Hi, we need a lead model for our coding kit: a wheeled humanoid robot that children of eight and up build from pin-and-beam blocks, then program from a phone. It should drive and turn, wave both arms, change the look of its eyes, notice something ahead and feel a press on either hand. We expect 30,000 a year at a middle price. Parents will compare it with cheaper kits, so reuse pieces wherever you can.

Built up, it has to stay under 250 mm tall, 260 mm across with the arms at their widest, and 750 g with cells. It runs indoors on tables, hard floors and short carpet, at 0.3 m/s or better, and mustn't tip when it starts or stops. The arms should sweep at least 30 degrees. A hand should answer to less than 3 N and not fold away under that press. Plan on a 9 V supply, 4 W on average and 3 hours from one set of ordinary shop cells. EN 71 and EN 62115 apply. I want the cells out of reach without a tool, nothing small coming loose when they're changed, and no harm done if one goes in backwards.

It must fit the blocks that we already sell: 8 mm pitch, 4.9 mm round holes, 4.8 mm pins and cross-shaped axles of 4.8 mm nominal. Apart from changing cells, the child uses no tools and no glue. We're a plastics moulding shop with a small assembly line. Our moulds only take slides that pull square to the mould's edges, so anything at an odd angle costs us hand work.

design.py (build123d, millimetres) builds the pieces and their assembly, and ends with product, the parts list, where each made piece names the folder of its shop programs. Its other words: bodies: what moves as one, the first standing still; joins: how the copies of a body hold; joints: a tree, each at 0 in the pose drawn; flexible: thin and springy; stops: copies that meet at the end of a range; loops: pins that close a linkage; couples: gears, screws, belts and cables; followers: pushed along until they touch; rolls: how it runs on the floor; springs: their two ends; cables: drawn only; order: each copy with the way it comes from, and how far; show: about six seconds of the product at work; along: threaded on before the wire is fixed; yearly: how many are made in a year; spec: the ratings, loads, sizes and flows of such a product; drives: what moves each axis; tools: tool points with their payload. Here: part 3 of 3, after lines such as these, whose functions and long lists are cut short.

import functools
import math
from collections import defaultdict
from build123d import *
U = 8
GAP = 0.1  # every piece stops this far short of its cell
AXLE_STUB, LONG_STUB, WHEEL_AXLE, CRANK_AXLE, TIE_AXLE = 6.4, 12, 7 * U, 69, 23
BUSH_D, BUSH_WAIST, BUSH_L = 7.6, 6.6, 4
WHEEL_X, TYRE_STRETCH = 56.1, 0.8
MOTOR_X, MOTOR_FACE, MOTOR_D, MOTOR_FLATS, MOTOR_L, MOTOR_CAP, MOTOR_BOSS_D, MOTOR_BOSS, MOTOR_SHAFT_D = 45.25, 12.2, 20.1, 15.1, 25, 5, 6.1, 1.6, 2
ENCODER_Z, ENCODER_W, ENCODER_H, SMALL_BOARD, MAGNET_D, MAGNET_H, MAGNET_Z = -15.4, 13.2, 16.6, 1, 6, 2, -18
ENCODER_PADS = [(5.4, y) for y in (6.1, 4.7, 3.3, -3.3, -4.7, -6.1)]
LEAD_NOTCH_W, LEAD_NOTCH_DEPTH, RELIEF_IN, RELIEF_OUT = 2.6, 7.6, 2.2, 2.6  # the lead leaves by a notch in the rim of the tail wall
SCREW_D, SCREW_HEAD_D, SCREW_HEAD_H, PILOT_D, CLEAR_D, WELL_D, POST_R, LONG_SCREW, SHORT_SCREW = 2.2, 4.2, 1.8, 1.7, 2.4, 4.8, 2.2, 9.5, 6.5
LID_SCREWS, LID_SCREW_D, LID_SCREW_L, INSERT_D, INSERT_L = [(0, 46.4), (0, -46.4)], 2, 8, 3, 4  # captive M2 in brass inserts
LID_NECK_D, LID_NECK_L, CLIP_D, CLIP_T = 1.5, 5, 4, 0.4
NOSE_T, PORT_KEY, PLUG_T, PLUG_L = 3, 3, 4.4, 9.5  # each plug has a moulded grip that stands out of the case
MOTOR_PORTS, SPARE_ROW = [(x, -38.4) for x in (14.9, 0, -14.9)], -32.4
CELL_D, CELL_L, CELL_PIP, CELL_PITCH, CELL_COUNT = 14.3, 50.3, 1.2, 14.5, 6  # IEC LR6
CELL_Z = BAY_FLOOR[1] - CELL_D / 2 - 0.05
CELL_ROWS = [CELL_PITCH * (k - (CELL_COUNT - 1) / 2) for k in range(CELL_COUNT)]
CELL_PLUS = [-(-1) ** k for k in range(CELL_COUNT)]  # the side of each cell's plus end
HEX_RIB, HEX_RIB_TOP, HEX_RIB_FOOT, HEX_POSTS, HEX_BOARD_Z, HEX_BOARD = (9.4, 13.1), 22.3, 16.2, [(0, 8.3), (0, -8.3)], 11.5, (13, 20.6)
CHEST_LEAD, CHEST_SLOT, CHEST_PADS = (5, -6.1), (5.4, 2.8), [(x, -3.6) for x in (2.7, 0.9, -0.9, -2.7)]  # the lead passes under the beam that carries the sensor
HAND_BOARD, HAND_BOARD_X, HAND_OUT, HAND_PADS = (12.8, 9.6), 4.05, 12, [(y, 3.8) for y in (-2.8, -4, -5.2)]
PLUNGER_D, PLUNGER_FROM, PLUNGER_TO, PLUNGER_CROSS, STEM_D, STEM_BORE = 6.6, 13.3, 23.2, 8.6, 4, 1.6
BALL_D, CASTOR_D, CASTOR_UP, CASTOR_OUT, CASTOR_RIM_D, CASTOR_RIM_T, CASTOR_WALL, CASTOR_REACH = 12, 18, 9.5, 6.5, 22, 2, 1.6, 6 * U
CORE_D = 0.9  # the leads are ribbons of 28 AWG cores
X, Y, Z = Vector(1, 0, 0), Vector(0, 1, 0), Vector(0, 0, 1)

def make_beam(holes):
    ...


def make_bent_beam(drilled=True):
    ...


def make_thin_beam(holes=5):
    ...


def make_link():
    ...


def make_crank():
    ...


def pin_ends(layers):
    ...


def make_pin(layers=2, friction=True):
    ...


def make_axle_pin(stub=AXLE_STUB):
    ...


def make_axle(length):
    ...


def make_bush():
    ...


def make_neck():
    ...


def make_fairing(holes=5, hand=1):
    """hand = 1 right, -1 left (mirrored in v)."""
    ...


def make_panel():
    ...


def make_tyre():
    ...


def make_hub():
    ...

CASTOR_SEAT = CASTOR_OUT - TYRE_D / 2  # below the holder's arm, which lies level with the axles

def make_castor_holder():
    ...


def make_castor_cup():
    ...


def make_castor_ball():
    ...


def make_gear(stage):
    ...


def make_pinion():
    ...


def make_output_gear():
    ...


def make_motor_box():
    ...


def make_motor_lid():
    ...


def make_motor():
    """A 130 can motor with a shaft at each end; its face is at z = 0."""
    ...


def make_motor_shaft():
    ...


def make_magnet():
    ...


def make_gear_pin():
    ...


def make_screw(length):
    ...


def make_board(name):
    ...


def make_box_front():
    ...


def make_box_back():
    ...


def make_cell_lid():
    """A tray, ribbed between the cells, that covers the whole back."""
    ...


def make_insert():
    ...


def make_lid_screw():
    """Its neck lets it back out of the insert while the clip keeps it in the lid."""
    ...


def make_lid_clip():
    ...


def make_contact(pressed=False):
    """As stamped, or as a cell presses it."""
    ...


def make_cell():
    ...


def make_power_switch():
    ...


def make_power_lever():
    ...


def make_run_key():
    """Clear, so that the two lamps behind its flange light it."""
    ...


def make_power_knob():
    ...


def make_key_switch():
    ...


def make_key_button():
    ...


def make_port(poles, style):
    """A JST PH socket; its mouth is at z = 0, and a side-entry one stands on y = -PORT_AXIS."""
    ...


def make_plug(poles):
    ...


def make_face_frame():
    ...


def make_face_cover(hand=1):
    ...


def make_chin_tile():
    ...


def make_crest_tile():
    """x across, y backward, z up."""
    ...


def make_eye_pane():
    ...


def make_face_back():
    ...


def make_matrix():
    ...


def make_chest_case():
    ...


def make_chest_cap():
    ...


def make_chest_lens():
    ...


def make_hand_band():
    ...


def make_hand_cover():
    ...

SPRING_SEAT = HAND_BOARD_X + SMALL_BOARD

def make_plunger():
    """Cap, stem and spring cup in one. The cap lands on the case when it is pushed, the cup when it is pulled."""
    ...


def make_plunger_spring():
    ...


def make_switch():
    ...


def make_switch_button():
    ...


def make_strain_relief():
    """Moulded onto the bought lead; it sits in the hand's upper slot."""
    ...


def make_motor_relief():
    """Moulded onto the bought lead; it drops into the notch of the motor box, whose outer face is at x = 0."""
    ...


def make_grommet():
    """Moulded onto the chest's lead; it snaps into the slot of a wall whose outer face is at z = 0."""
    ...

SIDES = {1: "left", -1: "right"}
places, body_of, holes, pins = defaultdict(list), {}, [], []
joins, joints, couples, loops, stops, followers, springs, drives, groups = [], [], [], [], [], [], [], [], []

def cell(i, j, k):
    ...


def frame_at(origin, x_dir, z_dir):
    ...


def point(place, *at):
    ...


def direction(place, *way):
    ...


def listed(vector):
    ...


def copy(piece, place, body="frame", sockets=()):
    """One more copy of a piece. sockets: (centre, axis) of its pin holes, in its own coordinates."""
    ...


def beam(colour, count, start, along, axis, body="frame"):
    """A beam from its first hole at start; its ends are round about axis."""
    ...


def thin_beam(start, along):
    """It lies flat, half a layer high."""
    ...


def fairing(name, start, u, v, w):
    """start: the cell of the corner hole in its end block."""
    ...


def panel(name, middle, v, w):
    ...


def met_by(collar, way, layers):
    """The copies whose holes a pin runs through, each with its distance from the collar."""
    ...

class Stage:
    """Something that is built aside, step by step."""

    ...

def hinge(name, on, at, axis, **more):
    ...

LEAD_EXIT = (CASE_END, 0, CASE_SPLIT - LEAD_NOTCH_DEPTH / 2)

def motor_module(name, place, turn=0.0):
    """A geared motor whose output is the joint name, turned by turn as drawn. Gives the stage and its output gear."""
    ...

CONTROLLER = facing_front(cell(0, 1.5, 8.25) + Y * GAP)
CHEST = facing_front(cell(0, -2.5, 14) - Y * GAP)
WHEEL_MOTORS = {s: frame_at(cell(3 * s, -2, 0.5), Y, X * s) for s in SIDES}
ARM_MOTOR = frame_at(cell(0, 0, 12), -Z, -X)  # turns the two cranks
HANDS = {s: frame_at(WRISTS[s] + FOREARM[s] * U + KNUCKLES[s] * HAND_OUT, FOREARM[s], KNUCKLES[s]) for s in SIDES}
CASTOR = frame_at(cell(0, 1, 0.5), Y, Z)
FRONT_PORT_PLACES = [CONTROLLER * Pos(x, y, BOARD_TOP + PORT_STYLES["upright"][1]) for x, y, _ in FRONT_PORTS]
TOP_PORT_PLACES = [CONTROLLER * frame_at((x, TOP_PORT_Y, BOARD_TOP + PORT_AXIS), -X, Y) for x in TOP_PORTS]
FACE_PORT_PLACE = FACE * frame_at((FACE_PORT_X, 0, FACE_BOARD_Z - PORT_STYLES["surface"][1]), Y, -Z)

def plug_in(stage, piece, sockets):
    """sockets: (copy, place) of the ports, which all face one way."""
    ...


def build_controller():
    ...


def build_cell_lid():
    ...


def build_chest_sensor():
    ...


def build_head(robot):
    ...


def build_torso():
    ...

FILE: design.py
def build_front():
    front = Stage("front", beam("Blue", 13, (0, -3, -1), Z, Y))
    front.pin("Pin", [(0, -3, k) for k in (2, 3, 7, 8)], -Y)
    for count, k in ((3, 0), (5, 3), (5, 8)):
        front.put(beam("Blue", count, (0, -4, k), Z, Y), -Y)
    front.pin("Long pin", [(-1, -4, 12), (-1, -4, 6), (-1, -4, 1), (-1, -3, -1), (-1, -3, 4)], X)
    for s in SIDES:
        out = X * s
        front.put(beam("White", 7, (s, -4, 6), Z, Y), out)
        front.pin("Pin", [(s, -4, 8)], out)
        front.pin("Axle pin", [(s, -4, 11)], out)
        side = Stage(f"{SIDES[s]} breastplate", fairing("Blue fairing", (2 * s, -2, 9), -Z, -Y, out))
        side.pin("Pin", [(3 * s, -2, 9), (2 * s, -4, 9)], Z)
        side.put(panel("White panel", (2 * s, -2, 12), -Y, out), Z)
        front.put(side, out)
        front.put(fairing("White fairing", (s, -3, 2), out, Z, -Y), out)
        front.put(panel("Blue panel", (3 * s, -3, 1), -Z, -Y), out)
    return front


def build_cowl():
    cowl = Stage("cowl", beam("Blue", 5, (0, -4, 16), Y, X))
    cowl.pin("Long pin", [(-1, -3, 16), (-1, -2, 16)], X)
    for s in SIDES:
        cowl.put(fairing("Blue fairing", (s, -2, 16), X * s, -Y, Z), X * s)
    return cowl


def build_yoke():
    yoke = Stage("yoke", beam("Blue", 11, (-5, 0, 17), X, Y))
    yoke.pin("Pin", [(5 * s, 0, 17) for s in SIDES], Y)
    yoke.pin("Long pin", [(4 * s, -1, 17) for s in SIDES], Y)
    yoke.put(beam("White", 11, (-5, 1, 17), X, Y), Y)
    yoke.pin("Axle pin", [(i * s, 1, 17) for s in SIDES for i in (2, 3)], Y)
    yoke.put([panel("White panel", (3 * s, 2, 15), Z, Y) for s in SIDES], Y)
    return yoke


def build_robot():
    # the base frame
    robot = Stage("robot", beam("Grey", 9, (-4, 0, 2.5), X, Y))
    robot.pin("Pin", [(s, 0, 2.5) for s in SIDES], -Y)
    robot.pin("Long pin", [(i * s, 0, 2.5) for s in SIDES for i in (3, 4)], -Y)
    robot.pin("Long pin", [(2 * s, 0, 2.5) for s in SIDES], Y)
    robot.put([beam("Grey", 5, (s, -1, -0.5), Z, X) for s in SIDES], -Y)
    robot.put([beam("Blue", 2, (3 * s, -1, 2.5), X * s, Y) for s in SIDES], -Y)
    robot.put(beam("Grey", 5, (-2, 1, 2.5), X, Y), Y)
    outputs = {}
    for s in SIDES:
        robot.pin("Pin", [(s, -1, -0.5), (s, -1, 1.5)], X * s)
        motor, outputs[s] = motor_module(f"{SIDES[s]} wheel", WHEEL_MOTORS[s])
        robot.put(motor, X * s)
        if s > 0:  # the castor goes between the two motors
            robot.pin("Long pin", [(1, 5, 0.5)], -X)
            tie = robot.put(copy("Tie axle", frame_at(cell(0, 1, 0.5), X, Z)), -X)
            holder = copy("Castor holder", CASTOR, sockets=[((U * k, 0, 0), Y) for k in range(5)])
            castor, rim = Stage("castor", holder), CASTOR * Pos(CASTOR_REACH, 0, CASTOR_SEAT)
            centre = rim * Pos(0, 0, BALL_D / 2 - CASTOR_OUT)
            cup, _ = castor.put([copy("Castor cup", rim), copy("Castor ball", centre, "castor ball")], -Z)
            hinge("castor ball", "frame", centre.position, X)  # it rolls every way, so the robot can steer
            joins.append([cup, holder, "glue"])
            robot.put(castor, -X)
        joins.append([tie, f"Motor box-{len(outputs)}", "press"])
    for s in SIDES:
        robot.pin("Pin", [(4 * s, -2, -0.5), (4 * s, -2, 1.5)], X * s)
        robot.put(beam("Orange", 3, (5 * s, -2, -0.5), Z, X), X * s)  # the axle's second bearing
        robot.put(fairing("Mudguard", (4 * s, -2, 2.5), Y, Z, X * s), -Y)
    # The waist: two upright pins tie the torso to the base at the front, and the controller ties them again 32 further back
    waist = Stage("waist", beam("Grey", 7, (-3, -2, 2.5), X, Z))
    waist.pin("Long pin", [(s, -2, 2.5) for s in SIDES], Z)
    waist.put(thin_beam((-2, -2, 3.25), X), Z)
    robot.put(waist, -Y)
    torso = build_torso()
    torso.pin("Pin", [(2 * s, 1, k) for s in SIDES for k in (11, 13)], Y)
    robot.put(torso, Z)
    robot.put(thin_beam((-2, -2, 4.75), X), Z, then=-Y, first=U)
    controller, front_ports, top_ports = build_controller()
    plug_in(controller, "Motor plug", front_ports[:len(MOTOR_PORTS)])
    robot.put(controller, Y)
    plug_in(robot, "Sensor plug", top_ports)
    for s in SIDES:
        robot.pin("Tan pin", [(3 * s, 0, 10)], X * s)
        robot.pin("Pin", [(3 * s, 2, 12), (3 * s, 2, 13)], X * s)
        robot.put(beam("White", 3, (4 * s, 0, 10), Y, X), X * s, then=Y)
        robot.put(beam("White", 5, (4 * s, 2, 11), Z, Y), X * s)
    robot.pin("Tan pin", [(2 * s, -2, 4) for s in SIDES], -Y)
    robot.pin("Pin", [(0, -2, 11), (1, -2, 14), (-1, -2, 14)], -Y)
    robot.put(build_front(), -Y)
    robot.put(build_chest_sensor(), -Y)
    robot.pin("Pin", [(0, -1, 15), (0, 0, 15)], Z)
    robot.put(build_cowl(), Z)
    robot.put(build_yoke(), Y)
    build_head(robot)
    for s in SIDES:
        name, out = f"{SIDES[s]} wheel", X * s
        on_axle = lambda x: frame_at(cell(0, -2, 0.5) + out * x, Z, out)
        axle = robot.put(copy("Wheel axle", frame_at(cell(5 * s, -2, 0.5), X, Z), name), out)
        spacer = robot.put(copy("Spacer bush", on_axle(5.5 * U + BUSH_L / 2 + GAP), name), out)
        hub = copy("Hub", on_axle(WHEEL_X), name)
        wheel = Stage(name, hub)
        tyre = wheel.put(copy("Tyre", on_axle(WHEEL_X), name), out)
        robot.put(wheel, out)
        bush = robot.put(copy("Bush", on_axle(U * U + BUSH_L / 2), name), out)
        joins.extend([[tyre, hub, "press"]] + [[axle, part, "press"] for part in (outputs[s], spacer, hub, bush)])
    for y, plus in zip(CELL_ROWS, CELL_PLUS):
        way = X * plus
        robot.put(copy("AA cell", CONTROLLER * frame_at(Vector(0, y, CELL_Z) - way * CELL_L / 2, Y, way)), Y)
    robot.put(build_cell_lid(), Y)
    for name, collar, way, layers in pins:  # a pin's lips catch behind the outer layers; its friction bands grip those between
        for t, other in {other: (t, other) for t, other in met_by(collar, way, layers)}.values():
            caught = min(abs(t - end) for end in pin_ends(layers)) < U / 2 and not ("axle pin" in name.lower() and t > 0)
            if body_of[other] == body_of[name]:
                joins.append([name, other, "snap" if caught else "press"])
    return groups + robot.steps


order = build_robot()


def lead(cores, *stations, tails=None):
    """A ribbon, core by core. stations: (body, point, direction), with the way across the ribbon as a fourth where something sets it.
    tails: for each core, the stations from its pad to the ribbon."""
    across, ahead, strands = Vector(stations[0][3]), Vector(stations[0][2]), tails or [[] for _ in range(cores)]
    for body, at, way, *held in stations:
        way = Vector(way).normalized()
        if ahead.cross(way).length > 0.01:
            across = across.rotate(Axis((0, 0, 0), ahead.cross(way)), ahead.get_angle(way))
        if held:
            across = Vector(held[0]) * math.copysign(1, across.dot(Vector(held[0])))
        ahead = way
        for k, strand in enumerate(strands):
            strand.append((body, Vector(at) + across * CORE_D * (k - (cores - 1) / 2), way))
    return [{"d": CORE_D, "finish": "light grey PVC", "through": [[body, listed(at), listed(way.normalized())] for body, at, way in strand]} for strand in strands]

def station(place, at, way, *across, body="frame"):
    return (body, point(place, *at), direction(place, *way), *[direction(place, *v) for v in across])


def into(port):
    return station(port, (0, 0, PLUG_L), -Z, X)


def motor_lead(place, port, *between):
    x, _, z = LEAD_EXIT
    tails = [[station(place, (MOTOR_X + a, b, ENCODER_Z + SMALL_BOARD), (1, 0, 1)), station(place, (MOTOR_X + a + 1.4, b, ENCODER_Z + 1.8), X), station(place, (MOTOR_X + MOTOR_FLATS / 2 + 1, b, -10), Z)] for a, b in ENCODER_PADS]
    return lead(6, station(place, (x - RELIEF_IN, 0, z), X, Z), station(place, (x + RELIEF_OUT, 0, z), X), *[("frame", *at) for at in between], into(port), tails=tails)


def wheel_lead(s):
    """Round the motor's tail, forward under the mudguard, and in between the torso and the controller.
    The two motors lie opposite ways up and their ports one way, so the left ribbon makes a half turn under the mudguard."""
    x, rear, front = MOTOR_PORTS[0][0] * s, Vector(33 * s, 44, 41), Vector(35 * s, 16, 48)
    run = front - rear
    half_turn = [(rear + run * f, run, X.rotate(Axis((0, 0, 0), run), 180 * f)) for f in (1 / 3, 2 / 3) if s > 0]
    return motor_lead(WHEEL_MOTORS[s], FRONT_PORT_PLACES[1 - s], ((29 * s, 54, 32), Z, X), (rear, -Y, X), *half_turn, (front, -Y, X), ((28 * s, 8, 53), -X * s, Y),
                      ((21 * s, 8, 53.6), -X * s, Y), ((x, 2.4, 53.6), -Y, X), ((x, -0.6, 50.6), -Z), ((x, 2.4, 47.6), Y))


def crank_lead():
    """Its slack hangs between the uprights of the base."""
    return motor_lead(ARM_MOTOR, FRONT_PORT_PLACES[1], ((-0.8, -3, 50.4), -Y), ((0, -11, 44), -Z), ((0, -11, 18), -Z), ((0, -8, 15), Y), ((0, -5, 18), Z), ((0, -5, 43.6), Z), ((0, -1, 47.6), Y))


def hand_lead(s, port):
    arm, place, (y, z) = f"{SIDES[s]} arm", HANDS[s], HAND_PADS[1]
    inside = [((SPRING_SEAT + CORE_D / 2, y, z), Z, Y), ((3.4, y - 0.6, 5.7), -X), ((0, -5.2, 5.6), -X), ((-4.6, -2.4, 3.8), (-1, 0.7, -0.9)), ((-9.7, 0, 0), -X, Y), ((-15, 0, 0), -X, Y)]
    return lead(3, *[station(place, *at, body=arm) for at in inside], (arm, cell(9 * s, 0, 15), -X * s, Y), (arm, cell(6 * s, 0, 15.7), -X * s, Y),
                ("frame", cell(3.6 * s, 0.6, 16.1), (-s, 0.6, 0)), ("frame", cell(2.3 * s, 1.6, 16.2), (-0.4 * s, 1, 0)), into(port))


def chest_lead(port):
    tails = [[station(CHEST, (x, y, HEX_BOARD_Z), -Z)] for x, y in CHEST_PADS[::-1]]
    return lead(4, station(CHEST, (*CHEST_LEAD, 2.4), -Z, X), station(CHEST, (*CHEST_LEAD, -4), -Z), ("frame", (5, -4, 131), (0, 1, 0.3)), ("frame", (5, 8.5, 137), Z),
                ("frame", (5.4, 13, 150), Y), into(port), tails=tails)


def face_lead(port):
    return lead(4, station(FACE_PORT_PLACE, (0, 0, PLUG_L), Z, X), ("frame", (-8, 13, 190), (1, 1, -0.4)), ("frame", (0, 17, 178), -Z, Y), ("frame", (-1, 17, 156), -Z, Y), into(port))


WHITE, BLUE, ORANGE, GREEN, TAN = "#f2f2f4 plastic", "#1192dc plastic", "#e2501a plastic", "#9ab84a plastic", "#d8c482 plastic"
GREY, LIGHT_GREY, BLACK, NATURAL = "#66686b plastic", "#b8babc plastic", "#2e2f31 plastic", "#ece8dc plastic"
SMOKE, IR_BLACK = "#26282b plastic", "#26282b plastic"
POM = "acetal (POM)"
MOTOR = "small brushed DC motor 130 with knurled front shaft and rear shaft for an encoder, 6 V, 12500 rpm"
BALL_CASTOR = "ball castor 12, press-in 18, steel ball, 8 kg"
SLIDE_SWITCH = "slide switch with detents, side lever 1.5, surface mount, 12 V 50 mA"
TACT_SWITCH = "tactile switch 4.5 x 3.4, side push, surface mount, 1.6 N, 12 V 50 mA"
DETECTOR = "detector switch 3.4 x 3, sprung button, closes at 0.5 of 1.8 travel, surface mount, 0.3 N, 5 V 100 mA"


def moulded(folder, finish, material="ABS", **more):
    return {"folder": folder, "material": material, "finish": finish, **more}


def bought(what, material, finish, grams):
    return {"bought": what, "material": material, "finish": finish, "grams": grams}


def placed(piece, shape):
    return [place * shape for place in places[piece]]


if __name__ == "__main__":
    assembly = Compound(children=[
        *placed("Blue beam 2", make_beam(2)),  # Blue beam 2
        *placed("Blue beam 3", make_beam(3)),  # Blue beam 3
        *placed("Grey beam 3", make_beam(3)),  # Grey beam 3
        *placed("Orange beam 3", make_beam(3)),  # Orange beam 3
        *placed("White beam 3", make_beam(3)),  # White beam 3
        *placed("Blue beam 5", make_beam(5)),  # Blue beam 5
        *placed("Grey beam 5", make_beam(5)),  # Grey beam 5
        *placed("White beam 5", make_beam(5)),  # White beam 5
        *placed("Grey beam 7", make_beam(7)),  # Grey beam 7
        *placed("White beam 7", make_beam(7)),  # White beam 7
        *placed("Grey beam 9", make_beam(9)),  # Grey beam 9
        *placed("Orange beam 10", make_beam(10)),  # Orange beam 10
        *placed("White beam 10", make_beam(10)),  # White beam 10
        *placed("Blue beam 11", make_beam(11)),  # Blue beam 11
        *placed("White beam 11", make_beam(11)),  # White beam 11
        *placed("Blue beam 13", make_beam(13)),  # Blue beam 13
        *placed("Bent beam", make_bent_beam()),  # Bent beam
        *placed("Thin beam", make_thin_beam()),  # Thin beam
        *placed("Link", make_link()),  # Link
        *placed("Crank", make_crank()),  # Crank
        *placed("Neck", make_neck()),  # Neck
        *placed("Pin", make_pin(2)),  # Pin
        *placed("Tan pin", make_pin(2)),  # Tan pin
        *placed("Long pin", make_pin(3)),  # Long pin
        *placed("Pivot pin", make_pin(3, False)),  # Pivot pin
        *placed("Axle pin", make_axle_pin()),  # Axle pin
        *placed("Long axle pin", make_axle_pin(LONG_STUB)),  # Long axle pin
        *placed("Wheel axle", make_axle(WHEEL_AXLE)),  # Wheel axle
        *placed("Crank axle", make_axle(CRANK_AXLE)),  # Crank axle
        *placed("Tie axle", make_axle(TIE_AXLE)),  # Tie axle
        *placed("Bush", make_bush()),  # Bush
        *placed("Spacer bush", make_bush()),  # Spacer bush
        *placed("White fairing right", make_fairing(5, 1)),  # White fairing right
        *placed("Blue fairing right", make_fairing(5, 1)),  # Blue fairing right
        *placed("Mudguard right", make_fairing(7, 1)),  # Mudguard right
        *placed("Face cover right", make_face_cover(-1)),  # Face cover right
        *placed("White fairing left", make_fairing(5, -1)),  # White fairing left
        *placed("Blue fairing left", make_fairing(5, -1)),  # Blue fairing left
        *placed("Mudguard left", make_fairing(7, -1)),  # Mudguard left
        *placed("Face cover left", make_face_cover(1)),  # Face cover left
        *placed("White panel", make_panel()),  # White panel
        *placed("Blue panel", make_panel()),  # Blue panel
        *placed("Tyre", make_tyre()),  # Tyre
        *placed("Hub", make_hub()),  # Hub
        *placed("Castor holder", make_castor_holder()),  # Castor holder
        *placed("Motor box", make_motor_box()),  # Motor box
        *placed("Motor lid", make_motor_lid()),  # Motor lid
        *placed("Output gear", make_output_gear()),  # Output gear
        *placed("Pinion", make_pinion()),  # Pinion
        *placed("Controller front", make_box_front()),  # Controller front
        *placed("Controller back", make_box_back()),  # Controller back
        *placed("Cell lid", make_cell_lid()),  # Cell lid
        *placed("Run key", make_run_key()),  # Run key
        *placed("Power knob", make_power_knob()),  # Power knob
        *placed("Face frame", make_face_frame()),  # Face frame
        *placed("Face back", make_face_back()),  # Face back
        *placed("Chin tile", make_chin_tile()),  # Chin tile
        *placed("Crest tile", make_crest_tile()),  # Crest tile
        *placed("Eye pane", make_eye_pane()),  # Eye pane
        *placed("Sensor case", make_chest_case()),  # Sensor case
        *placed("Sensor cap", make_chest_cap()),  # Sensor cap
        *placed("Sensor lens", make_chest_lens()),  # Sensor lens
        *placed("Hand band", make_hand_band()),  # Hand band
        *placed("Hand cover", make_hand_cover()),  # Hand cover
        *placed("Plunger", make_plunger()),  # Plunger
        *placed("Plunger spring", make_plunger_spring()),  # Plunger spring
        *placed("First gear", make_gear("first")),  # First gear
        *placed("Second gear", make_gear("second")),  # Second gear
        *placed("Third gear", make_gear("third")),  # Third gear
        *placed("Main board", make_board("main")),  # Main board
        *placed("Encoder board", make_board("encoder")),  # Encoder board
        *placed("Face board", make_board("face")),  # Face board
        *placed("Sensor board", make_board("chest")),  # Sensor board
        *placed("Hand board", make_board("hand")),  # Hand board
        *placed("Cell contact", make_contact(pressed=True)),  # Cell contact
        *placed("Motor", make_motor()),  # Motor
        *placed("Motor shaft", make_motor_shaft()),  # Motor shaft
        *placed("Encoder magnet", make_magnet()),  # Encoder magnet
        *placed("Gear pin", make_gear_pin()),  # Gear pin
        *placed("Long screw", make_screw(LONG_SCREW)),  # Long screw
        *placed("Short screw", make_screw(SHORT_SCREW)),  # Short screw
        *placed("AA cell", make_cell()),  # AA cell
        *placed("Castor cup", make_castor_cup()),  # Castor cup
        *placed("Castor ball", make_castor_ball()),  # Castor ball
        *placed("Motor port", make_port(6, "upright")),  # Motor port
        *placed("Motor plug", make_plug(6)),  # Motor plug
        *placed("Sensor port", make_port(4, "side")),  # Sensor port
        *placed("Upright sensor port", make_port(4, "upright")),  # Upright sensor port
        *placed("Face port", make_port(4, "surface")),  # Face port
        *placed("Sensor plug", make_plug(4)),  # Sensor plug
        *placed("LED matrix", make_matrix()),  # LED matrix
        *placed("Touch switch", make_switch()),  # Touch switch
        *placed("Touch switch button", make_switch_button()),  # Touch switch button
        *placed("Power switch", make_power_switch()),  # Power switch
        *placed("Power switch lever", make_power_lever()),  # Power switch lever
        *placed("Run switch", make_key_switch()),  # Run switch
        *placed("Run switch button", make_key_button()),  # Run switch button
        *placed("Motor strain relief", make_motor_relief()),  # Motor strain relief
        *placed("Strain relief", make_strain_relief()),  # Strain relief
        *placed("Lead grommet", make_grommet()),  # Lead grommet
        *placed("Insert", make_insert()),  # Insert
        *placed("Lid screw", make_lid_screw()),  # Lid screw
        *placed("Lid clip", make_lid_clip()),  # Lid clip
    ])

product = {
    "name": "Wheeled humanoid toy robot from a pin-and-beam coding kit",
    "yearly": 30000,
    "pieces": {  # of a flexible pin, only the slit ends spring
        "Blue beam 2": moulded("beam_2", BLUE),
        "Blue beam 3": moulded("beam_3", BLUE),
        "Grey beam 3": moulded("beam_3", GREY),
        "Orange beam 3": moulded("beam_3", ORANGE),
        "White beam 3": moulded("beam_3", WHITE),
        "Blue beam 5": moulded("beam_5", BLUE),
        "Grey beam 5": moulded("beam_5", GREY),
        "White beam 5": moulded("beam_5", WHITE),
        "Grey beam 7": moulded("beam_7", GREY),
        "White beam 7": moulded("beam_7", WHITE),
        "Grey beam 9": moulded("beam_9", GREY),
        "Orange beam 10": moulded("beam_10", ORANGE),
        "White beam 10": moulded("beam_10", WHITE),
        "Blue beam 11": moulded("beam_11", BLUE),
        "White beam 11": moulded("beam_11", WHITE),
        "Blue beam 13": moulded("beam_13", BLUE),
        "Bent beam": moulded("bent_beam", WHITE),
        "Thin beam": moulded("thin_beam", LIGHT_GREY),
        "Link": moulded("link", BLUE),
        "Crank": moulded("crank", BLUE),
        "Neck": moulded("neck", ORANGE),
        "Pin": moulded("pin", GREEN, POM, flexible=True),
        "Tan pin": moulded("pin", TAN, POM, flexible=True),
        "Long pin": moulded("long_pin", TAN, POM, flexible=True),
        "Pivot pin": moulded("pivot_pin", TAN, POM, flexible=True),
        "Axle pin": moulded("axle_pin", GREEN, POM, flexible=True),
        "Long axle pin": moulded("long_axle_pin", GREEN, POM, flexible=True),
        "Wheel axle": moulded("wheel_axle", LIGHT_GREY, POM),
        "Crank axle": moulded("crank_axle", LIGHT_GREY, POM),
        "Tie axle": moulded("tie_axle", LIGHT_GREY, POM),
        "Bush": moulded("bush", TAN, POM),
        "Spacer bush": moulded("bush", GREEN, POM),
        "White fairing right": moulded("fairing_right", WHITE),
        "Blue fairing right": moulded("fairing_right", BLUE),
        "Mudguard right": moulded("mudguard_right", BLUE),
        "Face cover right": moulded("face_cover_right", WHITE),
        "White fairing left": moulded("fairing_left", WHITE),
        "Blue fairing left": moulded("fairing_left", BLUE),
        "Mudguard left": moulded("mudguard_left", BLUE),
        "Face cover left": moulded("face_cover_left", WHITE),
        "White panel": moulded("panel", WHITE),
        "Blue panel": moulded("panel", BLUE),
        "Tyre": moulded("tyre", BLACK, "TPE"),
        "Hub": moulded("hub", GREY),
        "Castor holder": moulded("castor_holder", GREY),
        "Motor box": moulded("motor_box", WHITE),
        "Motor lid": moulded("motor_lid", ORANGE),
        "Output gear": moulded("output_gear", ORANGE, POM),
        "Pinion": moulded("pinion", NATURAL, POM),
        "Controller front": moulded("controller_front", WHITE),
        "Controller back": moulded("controller_back", WHITE),
        "Cell lid": moulded("cell_lid", WHITE),
        "Run key": moulded("run_key", "clear", "PC"),
        "Power knob": moulded("power_knob", ORANGE),
        "Face frame": moulded("face_frame", LIGHT_GREY),
        "Face back": moulded("face_back", WHITE),
        "Chin tile": moulded("chin_tile", ORANGE),
        "Crest tile": moulded("crest_tile", ORANGE),
        "Eye pane": moulded("eye_pane", SMOKE, "PC"),
        "Sensor case": moulded("sensor_case", WHITE),
        "Sensor cap": moulded("sensor_cap", ORANGE),
        "Sensor lens": moulded("sensor_lens", IR_BLACK, "PC"),
        "Hand band": moulded("hand_band", ORANGE),
        "Hand cover": moulded("hand_cover", WHITE),
        "Plunger": moulded("plunger", ORANGE, POM),
        "Plunger spring": {"folder": "plunger_spring", "material": "stainless steel 304", "finish": "stainless steel"},
        "First gear": moulded("first_gear", NATURAL, POM),
        "Second gear": moulded("second_gear", NATURAL, POM),
        "Third gear": moulded("third_gear", NATURAL, POM),
        "Main board": {"folder": "main_board", "material": "FR4", "finish": "#1c6b3c plastic"},
        "Encoder board": {"folder": "encoder_board", "material": "FR4", "finish": "#1c6b3c plastic"},
        "Face board": {"folder": "face_board", "material": "FR4", "finish": "#1c6b3c plastic"},
        "Sensor board": {"folder": "sensor_board", "material": "FR4", "finish": "#1c6b3c plastic"},
        "Hand board": {"folder": "hand_board", "material": "FR4", "finish": "#1c6b3c plastic"},
        "Cell contact": {"folder": "cell_contact", "material": "spring steel", "finish": "nickel", "flexible": True},
        "Motor": bought(MOTOR, "steel", "zinc steel", 16.6),
        "Motor shaft": bought(MOTOR, "steel", "steel", 0.9),
        "Encoder magnet": bought("encoder ring 6 x 2 x 2, bonded neodymium, 4 poles on its face", "bonded neodymium", "dark grey", 0.3),
        "Gear pin": {"bought": "ISO2338 2x20"},
        "Long screw": {"bought": "TAPPING 2.2x9.5"},
        "Short screw": {"bought": "TAPPING 2.2x6.5"},
        "AA cell": {"bought": "CELL AA", "grams": 23},
        "Castor cup": bought(BALL_CASTOR, "zinc steel", "zinc steel", 15.8),
        "Castor ball": bought(BALL_CASTOR, "bearing steel", "chrome", 7.1),
        "Motor port": bought("JST PH socket, 6 poles, top entry, through hole, 2 A", "PA6", NATURAL, 0.4),
        "Motor plug": bought("JST PH plug with moulded grip, 6 poles, 2 A, on its ribbon lead", "PA6", BLACK, 0.8),
        "Sensor port": bought("JST PH socket, 4 poles, side entry, through hole, 2 A", "PA6", NATURAL, 0.3),
        "Upright sensor port": bought("JST PH socket, 4 poles, top entry, through hole, 2 A", "PA6", NATURAL, 0.3),
        "Face port": bought("JST PH socket, 4 poles, top entry, surface mount, 2 A", "PA6", NATURAL, 0.4),
        "Sensor plug": bought("JST PH plug with moulded grip, 4 poles, 2 A, on its ribbon lead", "PA6", BLACK, 0.6),
        "LED matrix": bought("LED dot matrix 8 x 8, 16 mm, blue, surface mount, 3 V 5 mA a dot", "epoxy", BLACK, 1.4),
        "Touch switch": bought(DETECTOR, "PA6", BLACK, 0.05),
        "Touch switch button": bought(DETECTOR, "PA6", BLACK, 0.005),
        "Run switch": bought(TACT_SWITCH, "PA6", "zinc steel", 0.08),
        "Run switch button": bought(TACT_SWITCH, "PA6", BLACK, 0.005),
        "Power switch": bought(SLIDE_SWITCH, "PA6", "zinc steel", 0.06),
        "Power switch lever": bought(SLIDE_SWITCH, "PA6", BLACK, 0.005),
        "Strain relief": bought("strain relief grommet, moulded PVC", "PVC", BLACK, 0.2),
        "Motor strain relief": bought("strain relief grommet for a 6-core ribbon, moulded PVC", "PVC", BLACK, 0.2),
        "Lead grommet": bought("snap-in strain relief grommet for a 4-core ribbon, moulded TPE", "TPE", BLACK, 0.04),
        "Insert": {"bought": "INSERT M2x4"},
        "Lid screw": {**bought("captive pan head screw M2 x 8, cross recess, neck 1.5 x 5", "steel", "zinc steel", 0.25), "threads": [{"male": True, "d": LID_SCREW_D, "pitch": 0.4, "from": [0, 0, -LID_NECK_L], "to": [0, 0, -LID_SCREW_L]}]},
        "Lid clip": {"bought": "DIN6799 1.5"},
    },
    "bodies": {body: [name for name in body_of if body_of[name] == body] for body in dict.fromkeys(body_of.values())},
    "joins": joins,
    "joints": joints,
    "couples": couples,
    "loops": loops,
    "stops": stops,
    "followers": followers,
    "springs": springs,
    "drives": drives,
    "tools": [{"on": f"Plunger-{k}", "at": listed(point(HANDS[s], PLUNGER_TO, 0, 0)), "payload_kg": 0} for k, s in enumerate(SIDES, 1)],
    "rolls": {"along": [0, -1, 0], "wheels": [["left wheel", "Tyre-1"], ["right wheel", "Tyre-2"], ["castor ball", "Castor ball-1"]]},
    # Rails: 9 V from six AA cells, through a 2 A resettable fuse, a reverse-polarity transistor and the power switch, which cuts the drives; 3.3 V, 0.3 A from the regulator.
    # Two DRV8833, limited to 0.25 A a bridge (a motor would draw 0.8 A stalled at 6 V): one drives the left wheel (port A) and a spare port (D), the other the arms (B) and the right wheel (C).
    # Each motor has a resettable fuse of its own (holds 0.25 A, trips at 0.5 A). The run key stops the bridges through a diode, and is lit by the battery and pairing lamps.
    # The controller ramps the wheels at 2 m/s2 at most; the castor would lift at 3.
    "cables": [*wheel_lead(1), *wheel_lead(-1), *crank_lead(), *hand_lead(1, TOP_PORT_PLACES[0]), *hand_lead(-1, TOP_PORT_PLACES[3]), *chest_lead(TOP_PORT_PLACES[1]), *face_lead(TOP_PORT_PLACES[2])],
    "order": order,
    "show": [{"light": True, "seconds": 0.5},
             {"move": {"roll": 150, "crank": 360}, "seconds": 2.5, "steady": True},
             {"move": {"crank": 720}, "seconds": 1.5, "steady": True},
             {"move": {"roll": 0, "crank": 1080}, "seconds": 2, "steady": True}],
    "spec": {"grams": 640, "volts": 9, "watts": 4, "run_hours": 3},
}
